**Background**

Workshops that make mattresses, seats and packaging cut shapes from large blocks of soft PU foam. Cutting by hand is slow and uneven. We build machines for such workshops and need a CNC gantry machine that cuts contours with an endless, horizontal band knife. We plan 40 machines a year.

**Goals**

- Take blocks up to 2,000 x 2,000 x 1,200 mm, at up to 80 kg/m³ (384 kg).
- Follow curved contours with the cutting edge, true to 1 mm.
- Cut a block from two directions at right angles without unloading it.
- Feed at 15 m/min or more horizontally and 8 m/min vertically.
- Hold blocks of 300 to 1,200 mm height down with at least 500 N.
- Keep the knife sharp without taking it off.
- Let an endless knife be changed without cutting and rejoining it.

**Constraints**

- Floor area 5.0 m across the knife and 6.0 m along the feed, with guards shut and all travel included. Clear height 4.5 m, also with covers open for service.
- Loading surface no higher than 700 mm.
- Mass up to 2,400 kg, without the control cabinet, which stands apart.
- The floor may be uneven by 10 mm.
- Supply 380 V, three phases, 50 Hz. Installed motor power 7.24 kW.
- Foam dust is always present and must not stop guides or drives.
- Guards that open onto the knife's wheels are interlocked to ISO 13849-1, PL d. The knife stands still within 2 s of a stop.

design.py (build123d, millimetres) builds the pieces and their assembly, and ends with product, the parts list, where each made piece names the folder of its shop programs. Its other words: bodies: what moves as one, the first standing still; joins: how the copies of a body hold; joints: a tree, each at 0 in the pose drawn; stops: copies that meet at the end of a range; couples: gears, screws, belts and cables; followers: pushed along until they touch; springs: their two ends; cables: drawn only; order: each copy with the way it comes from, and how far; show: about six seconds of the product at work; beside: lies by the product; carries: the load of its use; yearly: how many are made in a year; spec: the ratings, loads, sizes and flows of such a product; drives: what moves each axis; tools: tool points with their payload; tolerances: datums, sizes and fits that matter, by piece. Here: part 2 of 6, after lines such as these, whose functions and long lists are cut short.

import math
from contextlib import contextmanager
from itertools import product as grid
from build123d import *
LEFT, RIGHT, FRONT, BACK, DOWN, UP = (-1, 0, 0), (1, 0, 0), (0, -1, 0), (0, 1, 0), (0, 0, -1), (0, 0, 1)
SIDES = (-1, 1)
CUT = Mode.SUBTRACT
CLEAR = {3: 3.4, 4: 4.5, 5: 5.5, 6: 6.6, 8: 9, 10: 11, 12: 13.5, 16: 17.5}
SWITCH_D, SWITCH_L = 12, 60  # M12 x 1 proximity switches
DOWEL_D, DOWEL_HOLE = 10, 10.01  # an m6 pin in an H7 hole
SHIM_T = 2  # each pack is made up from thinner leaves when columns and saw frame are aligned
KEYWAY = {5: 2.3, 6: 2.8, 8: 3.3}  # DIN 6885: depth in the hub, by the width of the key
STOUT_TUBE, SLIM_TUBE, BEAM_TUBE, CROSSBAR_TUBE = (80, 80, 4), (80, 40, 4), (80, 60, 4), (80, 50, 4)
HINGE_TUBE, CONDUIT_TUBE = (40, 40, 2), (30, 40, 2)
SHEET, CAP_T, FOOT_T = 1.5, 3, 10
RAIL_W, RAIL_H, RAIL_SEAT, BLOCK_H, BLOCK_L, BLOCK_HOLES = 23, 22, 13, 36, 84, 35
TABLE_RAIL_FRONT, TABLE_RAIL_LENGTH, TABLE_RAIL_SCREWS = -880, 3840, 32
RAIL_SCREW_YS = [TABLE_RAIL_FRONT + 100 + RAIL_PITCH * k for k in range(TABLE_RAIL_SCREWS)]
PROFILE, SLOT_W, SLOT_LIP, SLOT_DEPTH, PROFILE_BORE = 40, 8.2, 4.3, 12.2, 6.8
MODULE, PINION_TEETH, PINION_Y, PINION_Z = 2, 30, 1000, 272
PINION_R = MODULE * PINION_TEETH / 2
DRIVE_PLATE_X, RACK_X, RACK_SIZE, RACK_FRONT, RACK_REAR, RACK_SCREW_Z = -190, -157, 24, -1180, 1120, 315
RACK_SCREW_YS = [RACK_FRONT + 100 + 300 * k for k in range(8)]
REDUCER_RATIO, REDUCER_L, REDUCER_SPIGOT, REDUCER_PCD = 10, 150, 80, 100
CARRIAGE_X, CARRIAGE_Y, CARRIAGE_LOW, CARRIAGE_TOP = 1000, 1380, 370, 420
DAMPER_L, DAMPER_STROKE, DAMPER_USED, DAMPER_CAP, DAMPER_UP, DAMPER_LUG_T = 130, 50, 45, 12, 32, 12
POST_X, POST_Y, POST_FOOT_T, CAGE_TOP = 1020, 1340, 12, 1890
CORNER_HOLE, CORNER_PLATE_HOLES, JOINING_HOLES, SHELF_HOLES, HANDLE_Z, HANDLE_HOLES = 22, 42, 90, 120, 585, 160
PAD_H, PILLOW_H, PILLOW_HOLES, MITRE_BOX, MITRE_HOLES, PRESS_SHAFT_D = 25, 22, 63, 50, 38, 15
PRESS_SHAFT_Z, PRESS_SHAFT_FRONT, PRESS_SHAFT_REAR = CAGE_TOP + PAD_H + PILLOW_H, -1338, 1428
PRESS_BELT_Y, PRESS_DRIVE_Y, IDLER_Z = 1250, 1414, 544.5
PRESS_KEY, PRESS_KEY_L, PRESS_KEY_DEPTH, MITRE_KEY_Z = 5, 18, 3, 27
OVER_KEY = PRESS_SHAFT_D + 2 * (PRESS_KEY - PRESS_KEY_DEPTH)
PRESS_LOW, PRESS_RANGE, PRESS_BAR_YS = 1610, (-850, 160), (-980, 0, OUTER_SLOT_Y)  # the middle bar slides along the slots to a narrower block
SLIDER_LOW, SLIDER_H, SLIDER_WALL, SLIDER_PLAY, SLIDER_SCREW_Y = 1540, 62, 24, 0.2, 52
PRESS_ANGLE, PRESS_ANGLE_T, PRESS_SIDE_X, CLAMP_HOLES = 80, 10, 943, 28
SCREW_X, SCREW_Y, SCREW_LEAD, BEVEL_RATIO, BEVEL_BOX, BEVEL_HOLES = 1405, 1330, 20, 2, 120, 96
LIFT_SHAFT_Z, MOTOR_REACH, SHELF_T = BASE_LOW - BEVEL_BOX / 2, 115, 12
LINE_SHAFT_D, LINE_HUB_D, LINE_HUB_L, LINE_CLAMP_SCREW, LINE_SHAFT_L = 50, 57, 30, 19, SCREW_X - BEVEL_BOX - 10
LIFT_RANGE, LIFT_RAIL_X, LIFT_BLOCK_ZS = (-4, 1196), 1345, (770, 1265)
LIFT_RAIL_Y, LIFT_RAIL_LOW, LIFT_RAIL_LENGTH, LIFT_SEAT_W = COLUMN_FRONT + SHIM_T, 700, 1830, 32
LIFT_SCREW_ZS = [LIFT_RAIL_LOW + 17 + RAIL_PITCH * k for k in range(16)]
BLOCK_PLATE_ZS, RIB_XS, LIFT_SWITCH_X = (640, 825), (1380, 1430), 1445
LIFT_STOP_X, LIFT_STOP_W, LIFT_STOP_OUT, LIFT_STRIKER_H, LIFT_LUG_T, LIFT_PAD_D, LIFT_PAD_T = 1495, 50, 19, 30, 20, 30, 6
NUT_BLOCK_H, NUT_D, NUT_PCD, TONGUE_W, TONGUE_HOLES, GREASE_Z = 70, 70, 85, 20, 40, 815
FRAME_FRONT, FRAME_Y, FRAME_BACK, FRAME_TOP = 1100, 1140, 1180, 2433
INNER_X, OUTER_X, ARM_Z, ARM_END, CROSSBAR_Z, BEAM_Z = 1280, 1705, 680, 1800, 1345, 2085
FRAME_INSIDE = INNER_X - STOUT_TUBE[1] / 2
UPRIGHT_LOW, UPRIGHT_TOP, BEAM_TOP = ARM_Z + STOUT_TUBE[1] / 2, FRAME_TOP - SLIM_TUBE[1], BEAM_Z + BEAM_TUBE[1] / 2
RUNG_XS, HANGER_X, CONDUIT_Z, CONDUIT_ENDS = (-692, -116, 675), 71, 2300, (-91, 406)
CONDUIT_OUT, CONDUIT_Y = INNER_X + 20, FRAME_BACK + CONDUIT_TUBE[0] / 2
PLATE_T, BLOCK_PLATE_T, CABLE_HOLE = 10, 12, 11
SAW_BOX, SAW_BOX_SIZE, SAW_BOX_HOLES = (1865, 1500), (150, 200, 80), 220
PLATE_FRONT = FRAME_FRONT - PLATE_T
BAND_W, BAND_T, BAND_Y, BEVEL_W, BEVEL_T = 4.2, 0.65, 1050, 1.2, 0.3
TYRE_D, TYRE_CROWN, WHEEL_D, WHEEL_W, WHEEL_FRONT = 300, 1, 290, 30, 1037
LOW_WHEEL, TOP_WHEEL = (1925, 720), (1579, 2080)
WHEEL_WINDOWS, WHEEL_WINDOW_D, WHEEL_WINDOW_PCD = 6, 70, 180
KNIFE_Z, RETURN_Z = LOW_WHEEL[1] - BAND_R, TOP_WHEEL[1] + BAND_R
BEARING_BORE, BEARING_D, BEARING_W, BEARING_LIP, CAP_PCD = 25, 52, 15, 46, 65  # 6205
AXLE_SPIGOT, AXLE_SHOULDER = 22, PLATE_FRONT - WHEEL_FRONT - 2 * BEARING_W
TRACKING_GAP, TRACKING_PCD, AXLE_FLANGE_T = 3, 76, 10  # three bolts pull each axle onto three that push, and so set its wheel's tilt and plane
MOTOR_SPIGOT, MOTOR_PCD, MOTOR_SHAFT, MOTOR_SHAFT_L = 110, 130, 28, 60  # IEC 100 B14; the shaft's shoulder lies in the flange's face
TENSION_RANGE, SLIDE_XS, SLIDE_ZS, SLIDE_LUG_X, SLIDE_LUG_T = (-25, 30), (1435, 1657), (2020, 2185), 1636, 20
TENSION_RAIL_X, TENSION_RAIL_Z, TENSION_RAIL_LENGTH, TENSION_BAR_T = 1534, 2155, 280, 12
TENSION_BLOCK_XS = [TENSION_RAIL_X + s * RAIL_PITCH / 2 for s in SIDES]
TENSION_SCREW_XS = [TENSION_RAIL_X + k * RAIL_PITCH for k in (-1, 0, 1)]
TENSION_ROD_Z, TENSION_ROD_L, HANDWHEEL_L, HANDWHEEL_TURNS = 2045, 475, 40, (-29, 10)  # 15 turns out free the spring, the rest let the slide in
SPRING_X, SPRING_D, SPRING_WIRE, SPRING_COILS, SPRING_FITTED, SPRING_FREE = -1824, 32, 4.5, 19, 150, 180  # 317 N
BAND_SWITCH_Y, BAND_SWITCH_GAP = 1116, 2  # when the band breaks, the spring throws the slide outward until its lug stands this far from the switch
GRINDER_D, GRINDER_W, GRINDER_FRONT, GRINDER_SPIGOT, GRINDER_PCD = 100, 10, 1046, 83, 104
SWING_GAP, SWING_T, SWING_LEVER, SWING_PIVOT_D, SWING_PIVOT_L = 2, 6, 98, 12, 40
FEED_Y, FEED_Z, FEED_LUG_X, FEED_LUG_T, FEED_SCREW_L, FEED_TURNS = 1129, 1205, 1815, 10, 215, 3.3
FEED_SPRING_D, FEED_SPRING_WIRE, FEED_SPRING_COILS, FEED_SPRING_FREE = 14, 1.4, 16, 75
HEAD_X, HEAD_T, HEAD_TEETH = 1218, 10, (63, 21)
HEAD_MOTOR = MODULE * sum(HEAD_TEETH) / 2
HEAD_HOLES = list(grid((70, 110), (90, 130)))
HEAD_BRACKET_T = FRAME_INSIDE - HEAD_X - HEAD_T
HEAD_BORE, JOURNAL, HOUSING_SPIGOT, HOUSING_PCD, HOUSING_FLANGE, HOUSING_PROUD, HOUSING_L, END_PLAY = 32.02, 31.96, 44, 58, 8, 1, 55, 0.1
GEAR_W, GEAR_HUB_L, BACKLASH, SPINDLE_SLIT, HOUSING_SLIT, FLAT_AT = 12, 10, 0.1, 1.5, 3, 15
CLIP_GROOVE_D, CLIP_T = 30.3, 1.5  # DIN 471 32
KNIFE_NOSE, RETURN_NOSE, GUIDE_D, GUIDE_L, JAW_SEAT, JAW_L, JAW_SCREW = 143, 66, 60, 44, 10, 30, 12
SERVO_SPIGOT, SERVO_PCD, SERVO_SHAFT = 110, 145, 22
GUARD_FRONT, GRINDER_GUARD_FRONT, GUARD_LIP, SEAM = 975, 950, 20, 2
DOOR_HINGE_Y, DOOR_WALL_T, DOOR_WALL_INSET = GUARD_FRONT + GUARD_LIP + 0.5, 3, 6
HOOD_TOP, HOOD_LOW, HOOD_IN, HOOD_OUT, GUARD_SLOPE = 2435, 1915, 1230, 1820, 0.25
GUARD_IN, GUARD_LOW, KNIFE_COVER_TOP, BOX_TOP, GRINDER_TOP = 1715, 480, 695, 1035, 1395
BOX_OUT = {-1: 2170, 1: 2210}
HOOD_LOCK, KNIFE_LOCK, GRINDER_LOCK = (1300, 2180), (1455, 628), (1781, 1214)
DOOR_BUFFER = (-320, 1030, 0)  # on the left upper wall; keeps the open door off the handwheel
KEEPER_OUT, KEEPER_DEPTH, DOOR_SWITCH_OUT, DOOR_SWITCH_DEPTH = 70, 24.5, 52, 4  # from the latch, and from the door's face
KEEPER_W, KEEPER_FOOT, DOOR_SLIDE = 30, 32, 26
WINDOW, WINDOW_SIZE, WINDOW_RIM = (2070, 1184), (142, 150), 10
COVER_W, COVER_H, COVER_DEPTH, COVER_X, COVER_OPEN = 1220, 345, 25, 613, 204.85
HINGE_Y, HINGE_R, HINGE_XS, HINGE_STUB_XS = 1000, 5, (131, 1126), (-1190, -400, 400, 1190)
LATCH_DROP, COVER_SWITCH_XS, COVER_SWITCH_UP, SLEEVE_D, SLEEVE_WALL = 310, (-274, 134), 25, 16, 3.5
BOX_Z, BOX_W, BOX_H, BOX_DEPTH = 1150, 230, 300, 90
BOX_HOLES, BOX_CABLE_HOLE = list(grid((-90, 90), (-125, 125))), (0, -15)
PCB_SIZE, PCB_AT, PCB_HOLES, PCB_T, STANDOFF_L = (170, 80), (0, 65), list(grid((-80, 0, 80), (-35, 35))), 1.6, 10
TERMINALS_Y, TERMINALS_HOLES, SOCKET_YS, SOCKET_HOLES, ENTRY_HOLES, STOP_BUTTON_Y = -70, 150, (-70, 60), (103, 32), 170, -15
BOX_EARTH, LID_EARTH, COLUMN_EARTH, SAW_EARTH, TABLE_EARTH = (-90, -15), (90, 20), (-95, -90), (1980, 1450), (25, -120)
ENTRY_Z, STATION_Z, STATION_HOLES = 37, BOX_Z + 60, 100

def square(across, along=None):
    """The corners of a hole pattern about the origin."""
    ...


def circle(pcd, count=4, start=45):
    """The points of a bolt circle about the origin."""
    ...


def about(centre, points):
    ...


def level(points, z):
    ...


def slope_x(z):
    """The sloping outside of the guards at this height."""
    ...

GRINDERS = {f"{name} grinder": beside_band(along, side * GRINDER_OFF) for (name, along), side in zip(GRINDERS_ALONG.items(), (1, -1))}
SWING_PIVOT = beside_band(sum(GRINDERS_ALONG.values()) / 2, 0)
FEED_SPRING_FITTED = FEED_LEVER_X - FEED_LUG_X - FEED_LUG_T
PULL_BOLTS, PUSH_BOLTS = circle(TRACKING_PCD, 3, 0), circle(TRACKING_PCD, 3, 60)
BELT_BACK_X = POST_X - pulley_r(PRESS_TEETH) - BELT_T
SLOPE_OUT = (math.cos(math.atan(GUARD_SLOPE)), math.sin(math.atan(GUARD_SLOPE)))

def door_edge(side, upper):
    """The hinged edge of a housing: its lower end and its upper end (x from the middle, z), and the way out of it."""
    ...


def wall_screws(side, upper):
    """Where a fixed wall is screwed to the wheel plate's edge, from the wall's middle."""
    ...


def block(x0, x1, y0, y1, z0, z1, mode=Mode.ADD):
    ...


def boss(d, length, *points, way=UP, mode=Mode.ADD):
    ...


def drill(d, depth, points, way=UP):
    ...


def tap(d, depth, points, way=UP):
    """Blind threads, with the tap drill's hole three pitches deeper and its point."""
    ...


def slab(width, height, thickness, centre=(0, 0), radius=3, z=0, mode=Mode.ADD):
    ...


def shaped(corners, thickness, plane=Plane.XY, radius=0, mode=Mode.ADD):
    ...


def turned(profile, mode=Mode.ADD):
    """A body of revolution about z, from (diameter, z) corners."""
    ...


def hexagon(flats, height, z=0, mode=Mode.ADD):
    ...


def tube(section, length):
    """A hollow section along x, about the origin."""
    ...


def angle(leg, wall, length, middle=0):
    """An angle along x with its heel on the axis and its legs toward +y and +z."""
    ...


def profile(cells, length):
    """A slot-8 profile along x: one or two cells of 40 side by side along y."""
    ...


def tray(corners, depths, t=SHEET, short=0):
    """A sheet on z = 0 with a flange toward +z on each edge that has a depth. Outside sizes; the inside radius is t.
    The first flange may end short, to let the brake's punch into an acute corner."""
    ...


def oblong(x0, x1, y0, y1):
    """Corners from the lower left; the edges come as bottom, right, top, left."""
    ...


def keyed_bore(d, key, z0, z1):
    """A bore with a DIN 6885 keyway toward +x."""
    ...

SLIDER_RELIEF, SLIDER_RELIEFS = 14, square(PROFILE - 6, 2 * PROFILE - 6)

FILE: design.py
def make_slider():
    with BuildPart() as p:
        inside, outside = BELT_BACK_X - POST_X, PROFILE / 2 + SLIDER_WALL
        slab(outside - inside, 2 * (PROFILE + SLIDER_WALL), SLIDER_H, ((outside + inside) / 2, 0), 3)
        slab(PROFILE + 2 * SLIDER_PLAY, 2 * PROFILE + 2 * SLIDER_PLAY, SLIDER_H, radius=0, mode=CUT)
        drill(SLIDER_RELIEF, SLIDER_H, level(SLIDER_RELIEFS, 0))  # corner reliefs
        tap(6, 20, [(inside, s * SLIDER_SCREW_Y, SLIDER_H / 2) for s in SIDES], RIGHT)
    return p.part


def press_bracket(hand):
    """An angle about its post: the press frame lies on one leg, slider and belt on the other."""
    belt, drop = PRESS_BELT_Y - POST_Y, PRESS_LOW - SLIDER_LOW - SLIDER_H / 2
    angle(PRESS_ANGLE, PRESS_ANGLE_T, 180, hand * -26)
    drill(CLEAR[6], PRESS_ANGLE_T, [(hand * s * SLIDER_SCREW_Y, 0, drop) for s in SIDES], BACK)
    drill(CLEAR[5], PRESS_ANGLE_T, [(hand * (belt + s * CLAMP_HOLES / 2), 0, drop) for s in SIDES], BACK)
    drill(CLEAR[8], PRESS_ANGLE_T, [(hand * y, BELT_BACK_X - x, 0) for x, y in PRESS_SIDE_SCREWS])


PRESS_SIDE_SCREWS = ((PRESS_SIDE_X - PROFILE / 2, 20), (PRESS_SIDE_X + PROFILE / 2, -20))


def make_press_bracket_a():
    with BuildPart() as p:
        press_bracket(1)
    return p.part


def make_press_bracket_b():
    with BuildPart() as p:
        press_bracket(-1)
    return p.part


def make_belt_clamp():
    with BuildPart() as p:
        slab(42, 50, 6)
        drill(5, 6, [(s * CLAMP_HOLES / 2, 0, 0) for s in SIDES])
    return p.part


def make_press_side():
    with BuildPart() as p:
        profile(2, 2 * CARRIAGE_Y)
    return p.part


def make_press_bar():
    with BuildPart() as p:
        profile(1, 2 * (PRESS_SIDE_X - PROFILE))
    return p.part


def make_joining_plate():
    with BuildPart() as p:
        slab(130, PROFILE, 5)
        drill(CLEAR[8], 5, [(s * JOINING_HOLES / 2, 0, 0) for s in SIDES])
    return p.part


# ---------------------------------------------------------------- saw frame


def make_top_chord():
    with BuildPart() as p:
        tube(SLIM_TUBE, 2 * OUTER_X + SLIM_TUBE[1])
    return p.part


def make_lower_chord():
    with BuildPart() as p:
        tube(BEAM_TUBE, 2 * FRAME_INSIDE)
        drill(SLEEVE_D + 0.2, BEAM_TUBE[1], [(x, 0, BEAM_TUBE[1] / 2) for x in COVER_SWITCH_XS], DOWN)
    return p.part


def make_chord_sleeve():
    with BuildPart() as p:  # keeps a bolt from crushing the chord
        boss(SLEEVE_D, BEAM_TUBE[1], way=RIGHT)
        drill(SLEEVE_D - 2 * SLEEVE_WALL, BEAM_TUBE[1], [(0, 0, 0)], RIGHT)
    return p.part


def saw_tube(section, length):
    """Saw frame tube with a vent at the back."""
    tube(section, length)
    drill(6.6, section[2], [(0, section[0] / 2, 0)], FRONT)


def make_rung():
    with BuildPart() as p:
        saw_tube(SLIM_TUBE, UPRIGHT_TOP - BEAM_TOP)
    return p.part


def make_hanger():
    with BuildPart() as p:
        tube(SLIM_TUBE, 100)
    return p.part


def make_inner_upright():
    with BuildPart() as p:
        saw_tube(STOUT_TUBE, UPRIGHT_TOP - UPRIGHT_LOW)
    return p.part


BAND_SWITCH_HOLE = (TENSION_ROD_Z - (UPRIGHT_TOP + UPRIGHT_LOW) / 2, BAND_SWITCH_Y - FRAME_Y, SLIM_TUBE[1] / 2)


def make_outer_upright():
    with BuildPart() as p:
        tube(SLIM_TUBE, UPRIGHT_TOP - UPRIGHT_LOW)
        for d, y, z in ((20.5, FRAME_Y, TENSION_ROD_Z), (10.5, FEED_Y, FEED_Z)):  # for the tension rod on the left and the feed screw on the right
            drill(d, SLIM_TUBE[1], [(z - (UPRIGHT_TOP + UPRIGHT_LOW) / 2, y - FRAME_Y, SLIM_TUBE[1] / 2)], DOWN)
        drill(SWITCH_D, SLIM_TUBE[2], [BAND_SWITCH_HOLE], DOWN)  # the band switch is screwed into one wall and passes the other
        drill(CLEAR[SWITCH_D], SLIM_TUBE[2], level([BAND_SWITCH_HOLE[:2]], -SLIM_TUBE[1] / 2))
    return p.part


def make_lower_arm():
    with BuildPart() as p:
        tube(STOUT_TUBE, ARM_END - FRAME_INSIDE)
    return p.part


def make_crossbar():
    with BuildPart() as p:
        saw_tube(CROSSBAR_TUBE, OUTER_X - INNER_X - (STOUT_TUBE[1] + SLIM_TUBE[1]) / 2)
    return p.part


def make_hinge_rail():
    with BuildPart() as p:
        tube(HINGE_TUBE, 2 * COVER_X + COVER_W)  # flush with the covers; the hoods swing past its ends
    return p.part


def make_hinge_rail_stub():
    with BuildPart() as p:
        saw_tube(HINGE_TUBE, FRAME_FRONT - HINGE_Y - 3 - HINGE_TUBE[0])
    return p.part


def make_left_conduit():
    with BuildPart() as p:
        tube(CONDUIT_TUBE, CONDUIT_OUT + CONDUIT_ENDS[0])
    return p.part


def make_right_conduit():
    with BuildPart() as p:
        tube(CONDUIT_TUBE, CONDUIT_OUT - CONDUIT_ENDS[1])
    return p.part


def make_head_bracket():
    with BuildPart() as p:
        slab(STOUT_TUBE[0] - 4, STOUT_TUBE[1] - 4, HEAD_BRACKET_T, radius=6)
        drill(8, 20, [(BAND_Y + y - FRAME_Y, KNIFE_Z + z - ARM_Z, 0) for y, z in HEAD_HOLES])
    return p.part


BLOCK_BOLT_HOLE, TONGUE_BOLT_HOLE = 7, 12.5  # spotted from the blocks and tongues, and drilled, after welding


def make_lower_block_plate():
    with BuildPart() as p:
        (low, high), z, inside, outside = BLOCK_PLATE_ZS, LIFT_BLOCK_ZS[0], FRAME_INSIDE + 15, LIFT_STOP_X + LIFT_STOP_W / 2 + 8
        slab(outside - inside, high - low, BLOCK_PLATE_T, ((inside + outside) / 2, (low + high) / 2))
        drill(BLOCK_BOLT_HOLE, BLOCK_PLATE_T, level(about((LIFT_RAIL_X, z), square(BLOCK_HOLES)), 0))
        drill(TONGUE_BOLT_HOLE, BLOCK_PLATE_T, [(SCREW_X, z + s * TONGUE_HOLES / 2, 0) for s in SIDES])
        drill(6, BLOCK_PLATE_T, [(SCREW_X, GREASE_Z, 0)])
    return p.part


def make_lift_striker():
    with BuildPart() as p:
        block(-LIFT_STOP_W / 2, LIFT_STOP_W / 2, 0, 32, -LIFT_STRIKER_H / 2, LIFT_STRIKER_H / 2)
    return p.part


def make_block_shim():
    with BuildPart() as p:
        slab(48, 56, SHIM_T)
        drill(BLOCK_BOLT_HOLE, SHIM_T, level(square(BLOCK_HOLES), 0))
    return p.part


def make_tongue_shim():
    with BuildPart() as p:
        slab(TONGUE_W, NUT_BLOCK_H, SHIM_T)
        drill(CLEAR[10], SHIM_T, [(0, s * TONGUE_HOLES / 2, 0) for s in SIDES])
    return p.part


def make_block_plate_rib():
    with BuildPart() as p:  # keeps the nut block square to its screw
        shaped([(0, 0), (70, 0), (70, 10), (10, 100), (0, 100)], 10)
    return p.part


def make_upper_block_plate():
    with BuildPart() as p:
        slab(125, 140, BLOCK_PLATE_T, (1317.5, CROSSBAR_Z - 55))
        drill(BLOCK_BOLT_HOLE, BLOCK_PLATE_T, level(about((LIFT_RAIL_X, LIFT_BLOCK_ZS[1]), square(BLOCK_HOLES)), 0))
    return p.part


def wheel_plate(side):
    """The back of one side's housings, with x from the machine's middle; the doors shut against it, and the fixed walls are screwed to its edge."""
    lean, top, inside, out = DOOR_WALL_T / SLOPE_OUT[0], BOX_TOP if side < 0 else GRINDER_TOP, FRAME_INSIDE + 5, BOX_OUT[side] - DOOR_WALL_T
    shoulder = [(slope_x(top) - lean, top), (out, top)] if side > 0 else [(out, HOOD_TOP - (out + lean - HOOD_OUT) / GUARD_SLOPE)]
    shaped([(inside, HOOD_TOP), (HOOD_OUT - lean, HOOD_TOP), *shoulder, (out, GUARD_LOW), (inside, GUARD_LOW),
            (inside, KNIFE_COVER_TOP), (GUARD_IN, KNIFE_COVER_TOP), (GUARD_IN, HOOD_LOW), (inside, HOOD_LOW)], PLATE_T)
    for upper in (False, True):
        low, high, way = door_edge(side, upper)
        middle = (low + high) / 2 - way * DOOR_WALL_T + Vector(0, 0, PLATE_T / 2)
        tap(5, 12, [middle + (high - low).normalized() * along for along in wall_screws(side, upper)], -way)
    drill(CABLE_HOLE, PLATE_T, [(x + DOOR_SWITCH_OUT, z, 0) for x, z in (HOOD_LOCK, KNIFE_LOCK)])
    drill(5, PLATE_T, [(SAW_BOX[0], SAW_BOX[1] + s * SAW_BOX_HOLES / 2, 0) for s in SIDES])


def axle_seat(centre):
    drill(AXLE_SPIGOT + 0.4, PLATE_T, level([centre], 0))
    drill(CLEAR[8], PLATE_T, level(about(centre, PULL_BOLTS), 0))
    drill(8, PLATE_T, level(about(centre, PUSH_BOLTS), 0))


def make_left_wheel_plate():
    with BuildPart() as p:
        wheel_plate(-1)
        axle_seat(LOW_WHEEL)
        inner, outer = SLIDE_XS[0] - TENSION_RANGE[1], SLIDE_XS[1] - TENSION_RANGE[0]
        slab(outer - inner, SLIDE_ZS[1] - SLIDE_ZS[0] + 6, PLATE_T, ((inner + outer) / 2, sum(SLIDE_ZS) / 2), mode=CUT)
        drill(5, PLATE_T, level([SAW_EARTH], 0))
    return p.part


def make_right_wheel_plate():
    with BuildPart() as p:
        wheel_plate(1)
        axle_seat(TOP_WHEEL)
        drill(MOTOR_SPIGOT + 0.3, PLATE_T, level([LOW_WHEEL], 0))
        drill(CLEAR[8], PLATE_T, level(about(LOW_WHEEL, circle(MOTOR_PCD)), 0))
        drill(44, PLATE_T, level(GRINDERS.values(), 0))
        drill(10, PLATE_T, level([SWING_PIVOT], 0))
        drill(CABLE_HOLE, PLATE_T, [(GRINDER_LOCK[0] + DOOR_SWITCH_OUT, GRINDER_LOCK[1], 0)])
    return p.part


def door_keeper(front):
    """Stands on the wheel plate with its foot; the latch turns in behind its flange, which also holds the door's safety switch."""
    reach = PLATE_FRONT - front - KEEPER_DEPTH
    tray(oblong(-KEEPER_W / 2, KEEPER_W / 2, -reach, 0), (KEEPER_OUT - 15, 0, KEEPER_FOOT, 0), 3)
    drill(CABLE_HOLE, 3, [(0, 0, KEEPER_OUT - DOOR_SWITCH_OUT)], FRONT)
    drill(SWITCH_D, 3, [(0, -reach, KEEPER_OUT - DOOR_SWITCH_OUT)], BACK)


def make_door_keeper():
    with BuildPart() as p:
        door_keeper(GUARD_FRONT)
    return p.part


def make_long_door_keeper():
    with BuildPart() as p:
        door_keeper(GRINDER_GUARD_FRONT)
    return p.part


def make_spring_lug():
    with BuildPart() as p:
        slab(64, 70, 12, (32, 0), 0)
        drill(CLEAR[16], 12, [(FRAME_Y - FRAME_FRONT, 0, 0)])
    return p.part


TENSION_BAR_XS = (INNER_X + STOUT_TUBE[1] / 2, OUTER_X - SLIM_TUBE[1] / 2)


def make_tension_rail_bar():
    with BuildPart() as p:
        block(*TENSION_BAR_XS, -25, 25, 0, TENSION_BAR_T)
        drill(6, TENSION_BAR_T, [(x, 0, 0) for x in TENSION_SCREW_XS])
    return p.part


def make_feed_lug():
    with BuildPart() as p:
        slab(42, 40, FEED_LUG_T, (21, 0), 0)
        drill(8, FEED_LUG_T, [(FEED_Y - FRAME_FRONT, 0, 0)])
    return p.part


def make_spark_tray():
    with BuildPart() as p:  # keeps sparks and grit from the foam dust below; the band passes its slot
        front = GUARD_FRONT + GUARD_LIP + 5 - PLATE_FRONT
        tray(oblong(-135, 85, front, 0), (0, 24, 0, 24), 2)
        block(-6, 6, front, BAND_Y + 14 - PLATE_FRONT, 0, 2, CUT)
    return p.part


def make_latch_keeper():
    with BuildPart() as p:
        tray(oblong(-25, 25, HINGE_Y - 0.5 - FRAME_FRONT, 0), (28, 0, 0, 0), 3)
    return p.part


def make_cover_switch_arm():
    with BuildPart() as p:
        tray(oblong(-18, 18, HINGE_Y + 15 - FRAME_Y, 22), (42, 0, 0, 0), 3)
        drill(CLEAR[8], 3, [(0, 0, 0)])
        drill(SWITCH_D, 3, [(0, HINGE_Y + 15 - FRAME_Y, COVER_SWITCH_UP)], BACK)
    return p.part


# ---------------------------------------------------------------- band wheels, tensioner and twist heads

WHEEL_SEAT, BEARING_SHAFT = BEARING_D - 0.015, BEARING_BORE + 0.01  # tight in aluminium, which grows when warm
CAP_HOLES = circle(CAP_PCD, 3, 0)
BALANCE_HOLES = circle(WHEEL_D - 50, WHEEL_WINDOWS, 30)
WHEEL_RIM = [(WHEEL_D - 2, 0), (WHEEL_D, 1), (WHEEL_D, WHEEL_W - 1), (WHEEL_D - 2, WHEEL_W)]
IDLER_WHEEL = [*WHEEL_RIM, (64, WHEEL_W), (64, 35), (62, 36), (BEARING_LIP, 36), (BEARING_LIP, 2 * BEARING_W), (WHEEL_SEAT, 2 * BEARING_W), (WHEEL_SEAT, 0.5), (BEARING_D + 1, 0)]
DRIVE_HUB = FRAME_FRONT - WHEEL_FRONT
DRIVE_WHEEL = [*WHEEL_RIM, (60, WHEEL_W), (60, DRIVE_HUB - 1), (58, DRIVE_HUB), (MOTOR_SHAFT + 1, DRIVE_HUB), (MOTOR_SHAFT + 0.02, DRIVE_HUB - 0.5), (MOTOR_SHAFT + 0.02, 0.5), (MOTOR_SHAFT + 1, 0)]


def make_idler_wheel():
    with BuildPart() as p:
        turned(IDLER_WHEEL)
        drill(WHEEL_WINDOW_D, WHEEL_W, level(circle(WHEEL_WINDOW_PCD, WHEEL_WINDOWS, 0), 0))
        drill(CLEAR[6], WHEEL_W, level(BALANCE_HOLES, 0))
        tap(4, 10, level(CAP_HOLES, 0))
    return p.part


def make_drive_wheel():
    with BuildPart() as p:
        turned(DRIVE_WHEEL)
        keyed_bore(MOTOR_SHAFT + 0.02, 8, 0, DRIVE_HUB)
        drill(WHEEL_WINDOW_D, WHEEL_W, level(circle(WHEEL_WINDOW_PCD, WHEEL_WINDOWS, 0), 0))
        drill(CLEAR[6], WHEEL_W, level(BALANCE_HOLES, 0))
    return p.part


def nut_end(z):
    """The end of a bearing seat at z: relief and M25 x 1.5 for a KM5 nut."""
    return [(BEARING_SHAFT, z - 2), (22.5, z - 2), (22.5, z + 1), (BEARING_BORE, z + 1), (BEARING_BORE, z + 9), (22.6, z + 10.2)]


AXLE_END = AXLE_SHOULDER + 2 * BEARING_W
AXLE_BACK = [(AXLE_SPIGOT - 1, -8), (AXLE_SPIGOT, -7.5), (AXLE_SPIGOT, TRACKING_GAP), (95, TRACKING_GAP), (96, TRACKING_GAP + 0.5)]
AXLE_FLANGE = TRACKING_GAP + AXLE_FLANGE_T
AXLE_FRONT = [(96, AXLE_FLANGE - 0.5), (95, AXLE_FLANGE), (32, AXLE_FLANGE), (32, AXLE_SHOULDER), (BEARING_SHAFT, AXLE_SHOULDER), *nut_end(AXLE_END)]


def make_stub_axle():
    with BuildPart() as p:
        turned([(0, AXLE_BACK[0][1]), *AXLE_BACK, *AXLE_FRONT, (0, AXLE_FRONT[-1][1])])
        drill(8, AXLE_FLANGE_T, level(PULL_BOLTS, TRACKING_GAP))
    return p.part


def make_bearing_cap():
    with BuildPart() as p:
        boss(78, CAP_T)
        drill(BEARING_LIP, CAP_T, [(0, 0, 0)])
        drill(CLEAR[4], CAP_T, level(CAP_HOLES, 0))
    return p.part


def make_shaft_washer():
    with BuildPart() as p:
        boss(40, 5)
        drill(CLEAR[10], 5, [(0, 0, 0)])
    return p.part


def make_tension_slide():
    with BuildPart() as p:
        slab(SLIDE_XS[1] - SLIDE_XS[0], SLIDE_ZS[1] - SLIDE_ZS[0], PLATE_T, (sum(SLIDE_XS) / 2, sum(SLIDE_ZS) / 2), 5)
        axle_seat(TOP_WHEEL)
        drill(CLEAR[6], PLATE_T, [(x + u, TENSION_RAIL_Z + v, 0) for x in TENSION_BLOCK_XS for u, v in square(BLOCK_HOLES)])
    return p.part


def make_tension_slide_lug():
    with BuildPart() as p:
        slab(60, 36, SLIDE_LUG_T, (30, 0), 0)
        drill(16, SLIDE_LUG_T, [(FRAME_Y - FRAME_FRONT, 0, 0)])
    return p.part


def coil(d, wire, length):
    boss(d, length)
    drill(d - 2 * wire, length, [(0, 0, 0)])


def make_tension_spring():
    with BuildPart() as p:
        coil(SPRING_D, SPRING_WIRE, SPRING_FITTED)
    return p.part


def make_feed_spring():
    with BuildPart() as p:
        coil(FEED_SPRING_D, FEED_SPRING_WIRE, FEED_SPRING_FITTED)
    return p.part


SWING_MOTORS = [Vector(SWING_PIVOT[0] - x, z - SWING_PIVOT[1]) for x, z in GRINDERS.values()]
SWING_BOSS_D = 30


def make_swing_plate():
    with BuildPart() as p:  # seen from behind, about its pivot
        along, feed = SWING_MOTORS[0].normalized(), FEED_Z - SWING_PIVOT[1]
        aside = Vector(along.Y, -along.X)
        corner = lambda a, b: tuple(along * a + aside * b)[:2]
        lever = [(58, feed - 25), (SWING_LEVER, feed - 25), (SWING_LEVER, feed + 25)]
        tray([corner(-120, -50), corner(-120, 50), corner(10, 50), *lever, corner(120, 50), corner(120, -50)], (0, 0, 0, 0, 42, 0, 0, 0), SWING_T)
        drill(SWING_BOSS_D + 0.2, SWING_T, [(0, 0, 0)])
        for centre in SWING_MOTORS:
            drill(GRINDER_SPIGOT + 0.3, SWING_T, [centre])
            drill(6, SWING_T, [centre + along * u + aside * v for u, v in circle(GRINDER_PCD)])
        with BuildSketch(Plane.YZ.offset(SWING_LEVER)) as slot:
            with Locations((feed + 2.5, FEED_Y - FRAME_FRONT - SWING_GAP)):
                SlotOverall(16, CLEAR[8])
        extrude(slot.sketch, -SWING_T, mode=CUT)
    return p.part


def make_swing_boss():
    with BuildPart() as p:
        boss(SWING_BOSS_D, SWING_PIVOT_L - 0.5, way=RIGHT)
        drill(SWING_PIVOT_D + 0.02, SWING_PIVOT_L, [(0, 0, 0)], RIGHT)
    return p.part


HOUSING_HOLES = circle(HOUSING_PCD, 3, 60)


def make_head_plate():
    with BuildPart() as p:
        shaped([(-45, -45), (130, -45), (130, 150), (50, 150), (50, 70), (-45, 45)], HEAD_T, radius=6)
        drill(HOUSING_SPIGOT + 0.2, HEAD_T, [(0, 0, 0)])
        block(-50, 0, -HEAD_T / 2, HEAD_T / 2, 0, HEAD_T, CUT)
        drill(50.3, HEAD_T, [(HEAD_MOTOR, 0, 0)])
        drill(4, HEAD_T, level([(-x, y) for x, y in HOUSING_HOLES], 0))
        drill(5, HEAD_T, level(about((HEAD_MOTOR, 0), circle(70)), 0))
        drill(12.5, HEAD_T, level(HEAD_HOLES, 0))  # room to set the head on the band's line
    return p.part


def slit(width):
    """The band's way out of a head, toward +x."""
    block(0, 100, -width / 2, width / 2, -200, 200, CUT)


HOUSING_D, HOUSING_NECK, NIPPLE_Z = 46, HEAD_T + HOUSING_FLANGE, 32
HEAD_HOUSING = [(HOUSING_SPIGOT - 1, -HOUSING_PROUD), (HOUSING_SPIGOT, 0.5 - HOUSING_PROUD), (HOUSING_SPIGOT, HEAD_T), (69, HEAD_T), (70, HEAD_T + 0.5),
                (70, HOUSING_NECK - 0.5), (69, HOUSING_NECK), (HOUSING_D, HOUSING_NECK), (HOUSING_D, HOUSING_L - 0.5), (HOUSING_D - 1, HOUSING_L),
                (HEAD_BORE + 1, HOUSING_L), (HEAD_BORE, HOUSING_L - 0.5), (HEAD_BORE, 0.5 - HOUSING_PROUD), (HEAD_BORE + 1, -HOUSING_PROUD)]


def make_head_housing():
    with BuildPart() as p:  # a greased plain bearing, as a ball bearing can't be slit
        turned(HEAD_HOUSING)
        slit(HOUSING_SLIT)
        drill(CLEAR[4], HOUSING_FLANGE, level(HOUSING_HOLES, HEAD_T))
        drill(6, HOUSING_D / 2, [(0, 0, NIPPLE_Z)], BACK)
    return p.part


def spur_teeth(teeth, z):
    """Involute teeth of the rack's module, with a gap toward +x."""
    pitch = MODULE * teeth / 2
    base, root, tip = pitch * math.cos(math.radians(20)), pitch - 1.25 * MODULE, pitch + MODULE
    involute = lambda r: math.tan(math.acos(min(base / r, 1))) - math.acos(min(base / r, 1))
    half = lambda r: (math.pi / 2 - BACKLASH / MODULE) / teeth + involute(pitch) - involute(r)
    point = lambda k, side, r: Vector(r, 0).rotate(Axis.Z, math.degrees(math.tau * (k + 0.5) / teeth + side * half(r)))
    with BuildSketch(Plane.XY.offset(z)) as outline:
        with BuildLine():
            for k in range(teeth):
                for side in SIDES:
                    ThreePointArc(*[point(k, side, r) for r in (root, pitch, tip)])
                Line(point(k, -1, tip), point(k, 1, tip))
                Line(point(k, 1, root), point(k + 1, -1, root))
        make_face()
    extrude(outline.sketch, GEAR_W, dir=UP)


GEAR_L, GEAR_HUB_D = GEAR_HUB_L + GEAR_W, 50
GEAR_SEAT = HOUSING_PROUD + END_PLAY + GEAR_L


def make_spindle_gear():
    with BuildPart() as p:  # slit through one gap, so that no tooth is cut; a belt would ring the band
        boss(GEAR_HUB_D, GEAR_HUB_L)
        spur_teeth(HEAD_TEETH[0], GEAR_HUB_L)
        drill(HEAD_BORE, GEAR_L, [(0, 0, 0)])
        slit(SPINDLE_SLIT)
        drill(6, GEAR_HUB_D / 2, [(0, 0, GEAR_HUB_L / 2)], BACK)
    return p.part


SPINDLE_BORE, SPINDLE_END, CLIP_Z = 14, HOUSING_L + 6, HOUSING_L + END_PLAY
CLIP_GROOVE = [(JOURNAL, CLIP_Z), (CLIP_GROOVE_D, CLIP_Z), (CLIP_GROOVE_D, CLIP_Z + CLIP_T + 0.1), (JOURNAL, CLIP_Z + CLIP_T + 0.1)]
FLAT_Z, FLAT_W = GEAR_HUB_L / 2 - GEAR_SEAT, 8


def spindle_outline(nose):
    """From the guide's tip to the clip's end."""
    neck = [(38, GUIDE_L + 12 - nose), (38, -GEAR_SEAT)] if nose > 100 else [(GUIDE_D - 1, -GEAR_SEAT)]
    head = [(GUIDE_D, GUIDE_L + 11 - nose), (GUIDE_D - 2, GUIDE_L + 12 - nose)] if nose > 100 else [(GUIDE_D, -GEAR_SEAT - 0.5)]
    return [(GUIDE_D - 2, -nose), (GUIDE_D, 1 - nose), *head, *neck, (JOURNAL, -GEAR_SEAT), *CLIP_GROOVE, (JOURNAL, SPINDLE_END - 1), (JOURNAL - 2, SPINDLE_END)]


def spindle(nose):
    """Hollow and slit for the band, with a seat for the two guide jaws and a flat for the gear's screw."""
    turned([(SPINDLE_BORE, -nose), *spindle_outline(nose), (SPINDLE_BORE, SPINDLE_END)])
    block(-JAW_SEAT, GUIDE_D, -GUIDE_D, GUIDE_D, -nose, JAW_L + 4 - nose, CUT)
    slit(SPINDLE_SLIT)
    block(-JOURNAL, JOURNAL, FLAT_AT, JOURNAL, FLAT_Z - FLAT_W / 2, FLAT_Z + FLAT_W / 2, CUT)
    tap(4, 9, [(-JAW_SEAT, s * JAW_SCREW, JAW_L / 2 - nose) for s in SIDES], LEFT)


def make_knife_spindle():
    with BuildPart() as p:
        spindle(KNIFE_NOSE)
    return p.part


def make_return_spindle():
    with BuildPart() as p:
        spindle(RETURN_NOSE)
    return p.part


# ---------------------------------------------------------------- guards, covers and the connector box


LATCH_HOLE = 19.3  # for a quarter-turn latch, M19 x 1


def guard(side, corners, flanges, lips=(), lock=None, front=GUARD_FRONT, short=0):
    """A door's panel seen from behind. Flanges: 2 reaches the wheel plate, 1 is a lip; lips: where a deep flange is cut back to a lip."""
    deep, lip = PLATE_FRONT - front, GUARD_FRONT + GUARD_LIP - front
    tray([(-side * x, z) for x, z in corners], [(0, lip, deep)[f] for f in flanges], short=short)
    for x0, x1, z0, z1 in lips:
        block(*sorted((-side * x0, -side * x1)), z0, z1, lip, deep, CUT)
    if lock:
        drill(LATCH_HOLE, SHEET, [(-side * lock[0], lock[1], 0)])

def hood(side):
    corners = [(HOOD_IN, HOOD_LOW), (slope_x(HOOD_LOW), HOOD_LOW), (HOOD_OUT, HOOD_TOP), (HOOD_IN, HOOD_TOP)]
    guard(side, corners, (2, 1, 2, 1), [(GUARD_IN - 1, 2000, HOOD_LOW - 1, HOOD_LOW + 2)], HOOD_LOCK, short=45)


def make_left_hood():
    with BuildPart() as p:
        hood(-1)
    return p.part


def make_right_hood():
    with BuildPart() as p:
        hood(1)
    return p.part


def sloping_guard(side, low):
    guard(side, [(GUARD_IN, low), (slope_x(low), low), (slope_x(HOOD_LOW), HOOD_LOW), (GUARD_IN, HOOD_LOW)], (1, 1, 1, 2), short=45)


def make_left_sloping_guard():
    with BuildPart() as p:
        sloping_guard(-1, BOX_TOP + SEAM)
    return p.part


def make_right_sloping_guard():
    with BuildPart() as p:
        sloping_guard(1, GRINDER_TOP + SEAM)
    return p.part


def wheel_guard(side):
    guard(side, oblong(GUARD_IN, BOX_OUT[side], GUARD_LOW, BOX_TOP), (2, 1, 1, 2), [(GUARD_IN - 1, GUARD_IN + 2, GUARD_LOW + 2, KNIFE_COVER_TOP + 1)])


def make_left_wheel_guard():
    with BuildPart() as p:
        wheel_guard(-1)
    return p.part


def make_right_wheel_guard():
    with BuildPart() as p:
        wheel_guard(1)
    return p.part


def knife_cover(side):
    guard(side, oblong(HOOD_IN, GUARD_IN, GUARD_LOW, KNIFE_COVER_TOP), (2, 1, 2, 1), lock=KNIFE_LOCK)


def make_left_knife_cover():
    with BuildPart() as p:
        knife_cover(-1)
    return p.part


def make_right_knife_cover():
    with BuildPart() as p:
        knife_cover(1)
    return p.part


def make_grinder_guard():
    with BuildPart() as p:
        open_top = (GUARD_IN + 2, slope_x(GRINDER_TOP) + 2, GRINDER_TOP - 2, GRINDER_TOP + 1)
        guard(1, oblong(GUARD_IN, BOX_OUT[1], BOX_TOP + SEAM, GRINDER_TOP), (1, 1, 2, 2), [open_top], GRINDER_LOCK, GRINDER_GUARD_FRONT)
        slab(*[v - 2 * WINDOW_RIM for v in WINDOW_SIZE], SHEET, (-WINDOW[0], WINDOW[1]), 6, mode=CUT)
    return p.part


def door_wall(side, upper):
    """The fixed outer wall of a housing, with a flange in front for the hinges."""
    low, high, _ = door_edge(side, upper)
    half = round((high - low).length / 2) - DOOR_WALL_INSET
    tray(oblong(-half, half, DOOR_HINGE_Y + 3, FRAME_FRONT + 4), (25, 0, 0, 0), DOOR_WALL_T)
    drill(CLEAR[5], DOOR_WALL_T, [(x, PLATE_FRONT + PLATE_T / 2, 0) for x in wall_screws(side, upper)])


def make_left_upper_wall():
    with BuildPart() as p:
        door_wall(-1, True)
        drill(8, DOOR_WALL_T, [DOOR_BUFFER])
    return p.part


def make_right_upper_wall():
    with BuildPart() as p:
        door_wall(1, True)
        foot = p.part.bounding_box().min.X
        block(foot, foot + DOOR_SLIDE, PLATE_FRONT - 0.5, FRAME_BACK, 0, DOOR_WALL_T, CUT)  # passes the wheel plate's shoulder
    return p.part


def make_left_lower_wall():
    with BuildPart() as p:
        door_wall(-1, False)
    return p.part


def make_right_lower_wall():
    with BuildPart() as p:
        door_wall(1, False)
    return p.part


def make_window_pane():
    with BuildPart() as p:
        slab(*[v + 6 for v in WINDOW_SIZE], 3, radius=0)
    return p.part


def make_window_rim():
    with BuildPart() as p:
        slab(*WINDOW_SIZE, 3, radius=14)
        slab(*[v - 2 * WINDOW_RIM for v in WINDOW_SIZE], 3, radius=6, mode=CUT)
    return p.part


def make_top_cover():
    with BuildPart() as p:
        tray(oblong(-COVER_W / 2, COVER_W / 2, -COVER_H, 0), [COVER_DEPTH - 0.5] * 4)
        drill(LATCH_HOLE, SHEET, [(0, HINGE_R - LATCH_DROP, 0)])
    return p.part


LID_SCREWS, STUD_HOLE = [(x, s) for x in (-100, 100) for s in SIDES], 4.98


def make_connector_box():
    with BuildPart() as p:
        tray(oblong(-BOX_W / 2, BOX_W / 2, -BOX_H / 2, BOX_H / 2), [BOX_DEPTH] * 4)
        drill(CLEAR[6], SHEET, level(BOX_HOLES, 0))
        drill(30, SHEET, level([BOX_CABLE_HOLE], 0))
        drill(4.2, SHEET, level(about(PCB_AT, PCB_HOLES), 0))
        drill(4.2, SHEET, [(s * TERMINALS_HOLES / 2, TERMINALS_Y, 0) for s in SIDES])
        block(-75, 75, -BOX_H / 2, SHEET - BOX_H / 2, ENTRY_Z - 25, ENTRY_Z + 26, CUT)
        drill(3.3, SHEET, [(s * ENTRY_HOLES / 2, -BOX_H / 2, ENTRY_Z) for s in SIDES], BACK)
        for y in SOCKET_YS:
            block(BOX_W / 2 - SHEET, BOX_W / 2, y - 41, y + 41, 24.5, 59.5, CUT)  # for a size 16B bulkhead housing
            drill(3.3, SHEET, [(BOX_W / 2, y + u, 42 + v) for u, v in square(*SOCKET_HOLES)], LEFT)
        drill(STUD_HOLE, SHEET, level([BOX_EARTH], 0))
        drill(26, SHEET, level([COLUMN_EARTH], 0))
        for x, s in LID_SCREWS:
            drill(3.3, SHEET, [(x, s * BOX_H / 2, BOX_DEPTH - 10)], (0, -s, 0))
    return p.part


def make_connector_box_lid():
    with BuildPart() as p:
        tray(oblong(-BOX_W / 2 - 2, BOX_W / 2 + 2, -BOX_H / 2 - SHEET, BOX_H / 2 + SHEET), [22] * 4)
        drill(22.5, SHEET, [(0, STOP_BUTTON_Y, 0)])  # IEC 60947 22 mm, for the stop button
        drill(STUD_HOLE, SHEET, level([LID_EARTH], 0))
        for x, s in LID_SCREWS:
            drill(CLEAR[4], SHEET, [(x, s * (BOX_H / 2 + SHEET), 13)], (0, -s, 0))
    return p.part


def make_sensor_board():
    with BuildPart() as p:
        slab(*PCB_SIZE, PCB_T, radius=0)
        drill(3.2, PCB_T, level(PCB_HOLES, 0))
    return p.part


# ---------------------------------------------------------------- bought: fasteners


def shank(d, length, top=0):
    lead = min(0.6, 0.12 * d)
    turned([(0, top), (d, top), (d, lead - length), (d - 2 * lead, -length), (0, -length)])


def make_cap_screw(d, length):
    head, key = {4: (7, 3), 5: (8.5, 4), 6: (10, 5), 8: (13, 6), 10: (16, 8)}[d]
    with BuildPart() as p:
        shank(d, length)
        turned([(0, 0), (head, 0), (head, 0.9 * d), (0.9 * head, d), (0, d)])
        hexagon(key, d, 0.45 * d, CUT)
    return p.part


def make_button_screw(d, length):
    head, key = {5: (9.5, 3), 6: (10.5, 4)}[d]
    with BuildPart() as p:
        shank(d, length)
        turned([(0, 0), (head, 0), (head, 0.08 * d), (0.85 * head, 0.28 * d), (0.45 * head, 0.55 * d), (0, 0.55 * d)])
        hexagon(key, d, 0.22 * d, CUT)
    return p.part


def make_countersunk_screw(d, length):
    with BuildPart() as p:
        shank(d, length)
        turned([(0, 0), (2.24 * d, 0), (d, -0.62 * d), (0, -0.62 * d)])
        hexagon(0.625 * d, d, -0.44 * d, CUT)
    return p.part


def make_pan_screw(d, length):
    with BuildPart() as p:
        shank(d, length)
        turned([(0, 0), (1.87 * d, 0), (1.87 * d, 0.36 * d), (1.1 * d, 0.8 * d), (0, 0.8 * d)])
    return p.part


def make_tapping_screw():
    with BuildPart() as p:
        turned([(0, -9.5), (0.8, -9.5), (4.2, -6.1), (4.2, 0), (8, 0), (8, 2), (5.2, 3.5), (0, 3.5)])
    return p.part


def make_set_screw(d, length):
    with BuildPart() as p:
        shank(d, length)
        hexagon(d / 2, d, -0.39 * min(d, length), CUT)
    return p.part


def make_hex_bolt(d, length):
    with BuildPart() as p:
        shank(d, length)
        hexagon({8: 13, 12: 18, 16: 24}[d], 0.625 * d)
    return p.part


def make_nut(d, flats, height):
    with BuildPart() as p:
        hexagon(flats, height)
        drill(d, height, [(0, 0, 0)])
    return p.part


def make_prevailing_nut(d, flats, metal, height):
    with BuildPart() as p:
        hexagon(flats, metal)
        turned([(0, metal), (0.94 * flats, metal), (0.94 * flats, height - 0.1 * d), (0.8 * flats, height), (0, height)])
        drill(d, height, [(0, 0, 0)])
    return p.part


def make_shoulder_screw():
    with BuildPart() as p:  # ISO 7379; z = 0 is the shoulder's end
        shank(10, 16)
        boss(SWING_PIVOT_D - 0.03, SWING_PIVOT_L)
        boss(18, 9, (0, 0, SWING_PIVOT_L))
        hexagon(6, 4.2, SWING_PIVOT_L + 4.8, CUT)
    return p.part


def make_grease_nipple():
    with BuildPart() as p:  # DIN 71412
        shank(6, 5.5)
        hexagon(7, 3)
        turned([(0, 3), (4.5, 3), (4.5, 6), (6.5, 7), (4, 10.5), (0, 10.5)])
    return p.part


def make_retaining_ring():
    with BuildPart() as p:  # its gap is turned to the slit to change the band
        turned([(CLIP_GROOVE_D, 0), (39, 0), (39, CLIP_T), (CLIP_GROOVE_D, CLIP_T)])
        slit(5)
    return p.part


def make_ring(bore, outside, height):
    with BuildPart() as p:
        turned([(bore, 0), (outside, 0), (outside, height), (bore, height)])
    return p.part


def make_lock_nut(d, outside):
    with BuildPart() as p:  # DIN 981
        turned([(d, 0), (outside - 5, 0), (outside, 1.5), (outside, 7), (d, 7)])
        with PolarLocations(outside / 2, 4):
            Box(4, 5, 20, mode=CUT)
    return p.part


def make_dowel():
    with BuildPart() as p:
        turned([(0, 0), (DOWEL_D - 2, 0), (DOWEL_D, 1), (DOWEL_D, 39), (DOWEL_D - 2, 40), (0, 40)])
    return p.part


def make_tension_rod():
    with BuildPart() as p:
        shank(16, TENSION_ROD_L)
    return p.part


def make_earth_stud():
    with BuildPart() as p:
        turned([(0, 0), (5, 0), (5, 11.4), (3.8, 12), (0, 12)])
    return p.part


def make_slot_nut():
    with BuildPart() as p:  # z = 0 is the profile's face
        block(-10, 10, -6.5, 6.5, -SLOT_LIP - 6, -SLOT_LIP)
        drill(8, 20, [(0, 0, 0)], DOWN)
    return p.part


def make_corner_bracket():
    with BuildPart() as p:
        angle(PROFILE, 5, 36)
        for x in (-18, 15):
            shaped([(0, 0), (PROFILE, 0), (PROFILE, 5), (5, PROFILE), (0, PROFILE)], 3, Plane.YZ.offset(x))
        drill(CLEAR[8], 5, [(0, CORNER_HOLE, 0)])
        drill(CLEAR[8], 5, [(0, 0, CORNER_HOLE)], BACK)
    return p.part


def make_pull_handle():
    with BuildPart() as p:
        reach = HANDLE_HOLES / 2 + 11
        with BuildSketch(Plane.XZ.offset(-11)) as side:
            Rectangle(2 * reach, 38, align=(Align.CENTER, Align.MIN))
            fillet(side.vertices().group_by(Axis.Y)[-1], 22)
            RectangleRounded(2 * reach - 44, 48, 10, mode=CUT)
        extrude(side.sketch, 22)
        drill(CLEAR[8], 5, [(s * HANDLE_HOLES / 2, 0, 0) for s in SIDES])
        drill(14, 40, [(s * HANDLE_HOLES / 2, 0, 5) for s in SIDES])
    return p.part


def make_buffer(d, length, stud, stud_length):
    with BuildPart() as p:
        edge = min(2, length / 6)
        turned([(0, -stud_length), (stud, -stud_length), (stud, 0), (d, 0), (d, length - edge), (d - 2 * edge, length), (0, length)])
    return p.part


def make_damper_body():
    with BuildPart() as p:  # z = 0 is its front
        boss(20, DAMPER_L, way=DOWN)
        drill(6.05, DAMPER_STROKE + 30, [(0, 0, 0)], DOWN)
        drill(14.1, DAMPER_STROKE + 10.2, [(0, 0, -19.8)], DOWN)
    return p.part


def make_damper_rod():
    with BuildPart() as p:
        tip = DAMPER_STROKE + DAMPER_CAP
        turned([(0, -30), (14, -30), (14, -19.8), (6, -19.8), (6, DAMPER_STROKE), (18, DAMPER_STROKE), (18, tip - 2), (14, tip), (0, tip)])
    return p.part


# ---------------------------------------------------------------- bought: guides, bearings and gearing

RAIL_SECTION = [(RAIL_W / 2 - inset, z) for inset, z in ((0, 0), (0, 6), (2.5, 9), (2.5, 13), (0, 16), (0, 20), (2, RAIL_H))]


def profile_rail(length, holes):
    shaped(RAIL_SECTION + [(-y, z) for y, z in RAIL_SECTION[::-1]], length, Plane.YZ)
    drill(7, RAIL_H, [(x, 0, 0) for x in holes])
    drill(11, RAIL_H, [(x, 0, RAIL_SEAT) for x in holes])


def make_table_rail():
    with BuildPart() as p:
        profile_rail(TABLE_RAIL_LENGTH, [y - TABLE_RAIL_FRONT for y in RAIL_SCREW_YS])
    return p.part


def make_lift_rail():
    with BuildPart() as p:
        profile_rail(LIFT_RAIL_LENGTH, [z - LIFT_RAIL_LOW for z in LIFT_SCREW_ZS])
    return p.part


def make_tension_rail():
    with BuildPart() as p:
        profile_rail(TENSION_RAIL_LENGTH, [x - TENSION_RAIL_X + TENSION_RAIL_LENGTH / 2 for x in TENSION_SCREW_XS])
    return p.part


def make_rail_block():
    with BuildPart() as p:
        block(-29, 29, -24, 24, 5.5, BLOCK_H)
        block(-BLOCK_L / 2, BLOCK_L / 2, -23, 23, 5.5, BLOCK_H - 1)
        way = [(y + 0.05, z + 0.05 * (z > 19)) for y, z in RAIL_SECTION]
        shaped(way + [(-y, z) for y, z in way[::-1]], BLOCK_L, Plane.YZ.offset(-BLOCK_L / 2), mode=CUT)
        drill(6, 9, level(square(BLOCK_HOLES), BLOCK_H), DOWN)
    return p.part


def key(d, width, z0, z1):
    block(0, d / 2 + KEYWAY[width] - 0.3, -width / 2, width / 2, z0, z1)


def make_parallel_key():
    with BuildPart() as p:  # as it lies in a shaft along z
        block(OVER_KEY / 2 - PRESS_KEY, OVER_KEY / 2, -PRESS_KEY / 2, PRESS_KEY / 2, -PRESS_KEY_L / 2, PRESS_KEY_L / 2)
    return p.part


def keyed_shaft(length):
    boss(PRESS_SHAFT_D, length, way=RIGHT)
    block(0, length, -PRESS_KEY / 2, PRESS_KEY / 2, PRESS_SHAFT_D / 2 - PRESS_KEY_DEPTH, PRESS_SHAFT_D, CUT)


def make_press_shaft():
    with BuildPart() as p:
        keyed_shaft(PRESS_SHAFT_REAR - PRESS_SHAFT_FRONT)
    return p.part


def make_press_cross_shaft():
    with BuildPart() as p:
        keyed_shaft(2 * (POST_X - 18))
    return p.part


def make_rack():
    with BuildPart() as p:  # y = 0 is the pitch line
        pitch, lean = math.pi * MODULE, math.tan(math.radians(20))
        gaps = [PINION_Y + pitch * k for k in range(math.ceil((RACK_FRONT + 4 - PINION_Y) / pitch), math.floor((RACK_REAR - 4 - PINION_Y) / pitch) + 1)]
        flank = [(pitch / 4 + 0.05 - lean * y, y) for y in (-MODULE, 1.25 * MODULE)]
        teeth = [(x + u, y) for x in gaps for u, y in [(-u, y) for u, y in flank] + flank[::-1]]
        shaped([(RACK_FRONT, -MODULE), *teeth, (RACK_REAR, -MODULE), (RACK_REAR, RACK_SIZE - MODULE), (RACK_FRONT, RACK_SIZE - MODULE)], RACK_SIZE)
        drill(7, RACK_SIZE, [(y, RACK_SCREW_Z - PINION_Z - PINION_R, 0) for y in RACK_SCREW_YS])
        drill(11, 7, [(y, RACK_SCREW_Z - PINION_Z - PINION_R, 0) for y in RACK_SCREW_YS])
    return p.part


def make_pinion():
    with BuildPart() as p:  # on the reducer's shaft
        base = PINION_R * math.cos(math.radians(20))
        involute = lambda r: math.tan(math.acos(min(base / r, 1))) - math.acos(min(base / r, 1))
        flank = [(r, (math.pi / 2 - 0.04) / PINION_TEETH + involute(PINION_R) - involute(r)) for r in (PINION_R + MODULE * f for f in (-1.25, -0.85, -0.4, 0, 0.5, 1))]
        tooth = [(r, -a) for r, a in flank] + flank[::-1]
        turns = [math.pi / 2 + math.tau * k / PINION_TEETH for k in range(PINION_TEETH)]
        shaped([(r * math.cos(t + a), r * math.sin(t + a)) for t in turns for r, a in tooth], 22, Plane.XY.offset(RACK_X - DRIVE_PLATE_X))
        boss(45, RACK_X - DRIVE_PLATE_X - 8, (0, 0, 8))
        keyed_bore(25.02, 8, 8, 55)
    return p.part


def make_reducer_case():
    with BuildPart() as p:
        boss(115, REDUCER_L, way=DOWN)
        slab(130, 130, 40, radius=8, z=-REDUCER_L)
        boss(REDUCER_SPIGOT, 4)
        drill(35.1, REDUCER_L + 4, [(0, 0, 4)], DOWN)
        drill(70.2, 90, [(0, 0, -30)], DOWN)
        drill(44.1, 30, [(0, 0, -REDUCER_L)])
        drill(SERVO_SPIGOT + 0.03, 6, [(0, 0, -REDUCER_L)])
        drill(8, 18, level(circle(REDUCER_PCD), 0), DOWN)
        drill(8, 18, level(circle(SERVO_PCD), -REDUCER_L))
    return p.part


def make_reducer_input():
    with BuildPart() as p:
        turned([(0, -85), (70, -85), (70, -119.9), (44, -119.9), (44, -143), (0, -143)])
        keyed_bore(SERVO_SHAFT + 0.02, 6, -143, -90)
    return p.part


def make_reducer_output():
    with BuildPart() as p:
        turned([(0, -84.5), (70, -84.5), (70, -30.1), (35, -30.1), (35, 8), (25, 8), (25, 53), (0, 53)])
        key(25, 8, 12, 50)
        drill(10, 22, [(0, 0, 53)], DOWN)
    return p.part


def make_bevel_gearbox():
    with BuildPart() as p:
        half = BEVEL_BOX / 2
        slab(BEVEL_BOX, BEVEL_BOX, BEVEL_BOX, radius=8, z=-half)
        boss(60, 6, (0, 0, half))
        boss(40, 52, (half, 0, 0), way=RIGHT)  # covers the spare shaft end
        drill(86, 60, [(0, 0, -28)])
        drill(25.1, BEVEL_BOX + 49, [(-half, 0, 0)], RIGHT)
        drill(25.1, half + 6, [(0, 0, 0)])
        drill(CLEAR[8], BEVEL_BOX, level(square(BEVEL_HOLES), -half))
    return p.part


def make_bevel_input():
    with BuildPart() as p:  # a through shaft with the bevel pinion
        through_shaft([(25, 27), (35, 37), (25, 37)])
    return p.part


def make_bevel_output():
    with BuildPart() as p:  # with the crown wheel
        half = BEVEL_BOX / 2
        turned([(0, 14), (54, 14), (74, 19), (74, 31.9), (25, 31.9), (25, half + 33), (20, half + 33), (20, half + 65), (0, half + 65)])
        key(20, 6, half + 36, half + 63)
    return p.part


def make_centre_gearbox():
    with BuildPart() as p:  # through shaft along x, motor flange toward +y
        half = BEVEL_BOX / 2
        slab(BEVEL_BOX, BEVEL_BOX, BEVEL_BOX, radius=8, z=-half)
        block(-65, 65, half, MOTOR_REACH, -65, 65)
        block(-38, 38, -38, 38, -38, 38, CUT)
        drill(25.1, BEVEL_BOX, [(-half, 0, 0)], RIGHT)
        drill(44.1, MOTOR_REACH, [(0, 0, 0)], BACK)
        drill(60.1, 20.2, [(0, 69.9, 0)], BACK)
        drill(SERVO_SPIGOT + 0.03, 6, [(0, MOTOR_REACH, 0)], FRONT)
        drill(8, 18, [(x, MOTOR_REACH, z) for x, z in circle(SERVO_PCD)], FRONT)
        drill(CLEAR[8], BEVEL_BOX, level(square(BEVEL_HOLES), -half))
    return p.part


def through_shaft(gear):
    half = BEVEL_BOX / 2
    turned([(0, -half - 45), (20, -half - 45), (20, -half - 2), (25, -half - 2), *gear, (25, half + 2), (20, half + 2), (20, half + 45), (0, half + 45)])


def make_centre_through_shaft():
    with BuildPart() as p:
        through_shaft([(25, 25), (49, 25), (69, 35), (69, 37.9), (25, 37.9)])
    return p.part


def make_centre_input():
    with BuildPart() as p:  # a keyed sleeve for the servo's shaft
        turned([(0, 25), (49, 25), (69, 35), (69, 37.9), (44, 37.9), (44, 70), (60, 70), (60, 90), (44, 90), (44, MOTOR_REACH - 7), (0, MOTOR_REACH - 7)])
        keyed_bore(SERVO_SHAFT + 0.02, 6, MOTOR_REACH - 60, MOTOR_REACH)
    return p.part


def make_jaw_coupling():
    with BuildPart() as p:
        turned([(0, 0), (55, 0), (55, 30), (52, 30), (52, 40), (55, 40), (55, 70), (0, 70)])
        keyed_bore(20.02, 6, 0, 33)
        keyed_bore(SERVO_SHAFT + 0.02, 6, 38, 70)
        drill(8, 20, [(-28, 0, z) for z in (15, 55)], RIGHT)
    return p.part


LINE_CLAMPS = [(s * LINE_CLAMP_SCREW, LINE_HUB_L / 2) for s in SIDES]


def make_line_shaft():
    with BuildPart() as p:  # at each end an elastomer coupling whose clamp hub opens toward +x; loosened, it lets the screws be set level
        end = [(LINE_HUB_D, 0), (LINE_HUB_D, 44), (54, 44), (54, 58), (LINE_HUB_D, 58), (LINE_HUB_D, 80), (LINE_SHAFT_D, 80)]
        half = LINE_SHAFT_L / 2
        turned([(0, -half), *[(d, z - half) for d, z in end], *[(d, half - z) for d, z in end[::-1]], (0, half)])
        for s in SIDES:
            drill(20, 42, [(0, 0, s * half)], (0, 0, -s))
            block(-0.5, LINE_HUB_D, -LINE_HUB_D, LINE_HUB_D, *sorted((s * half, s * (half - LINE_HUB_L - 0.5))), CUT)
            drill(CLEAR[6], LINE_HUB_D, [(0, y, s * (half - z)) for y, z in LINE_CLAMPS], LEFT)
            drill(11, LINE_HUB_D, [(-12, y, s * (half - z)) for y, z in LINE_CLAMPS], LEFT)
    return p.part
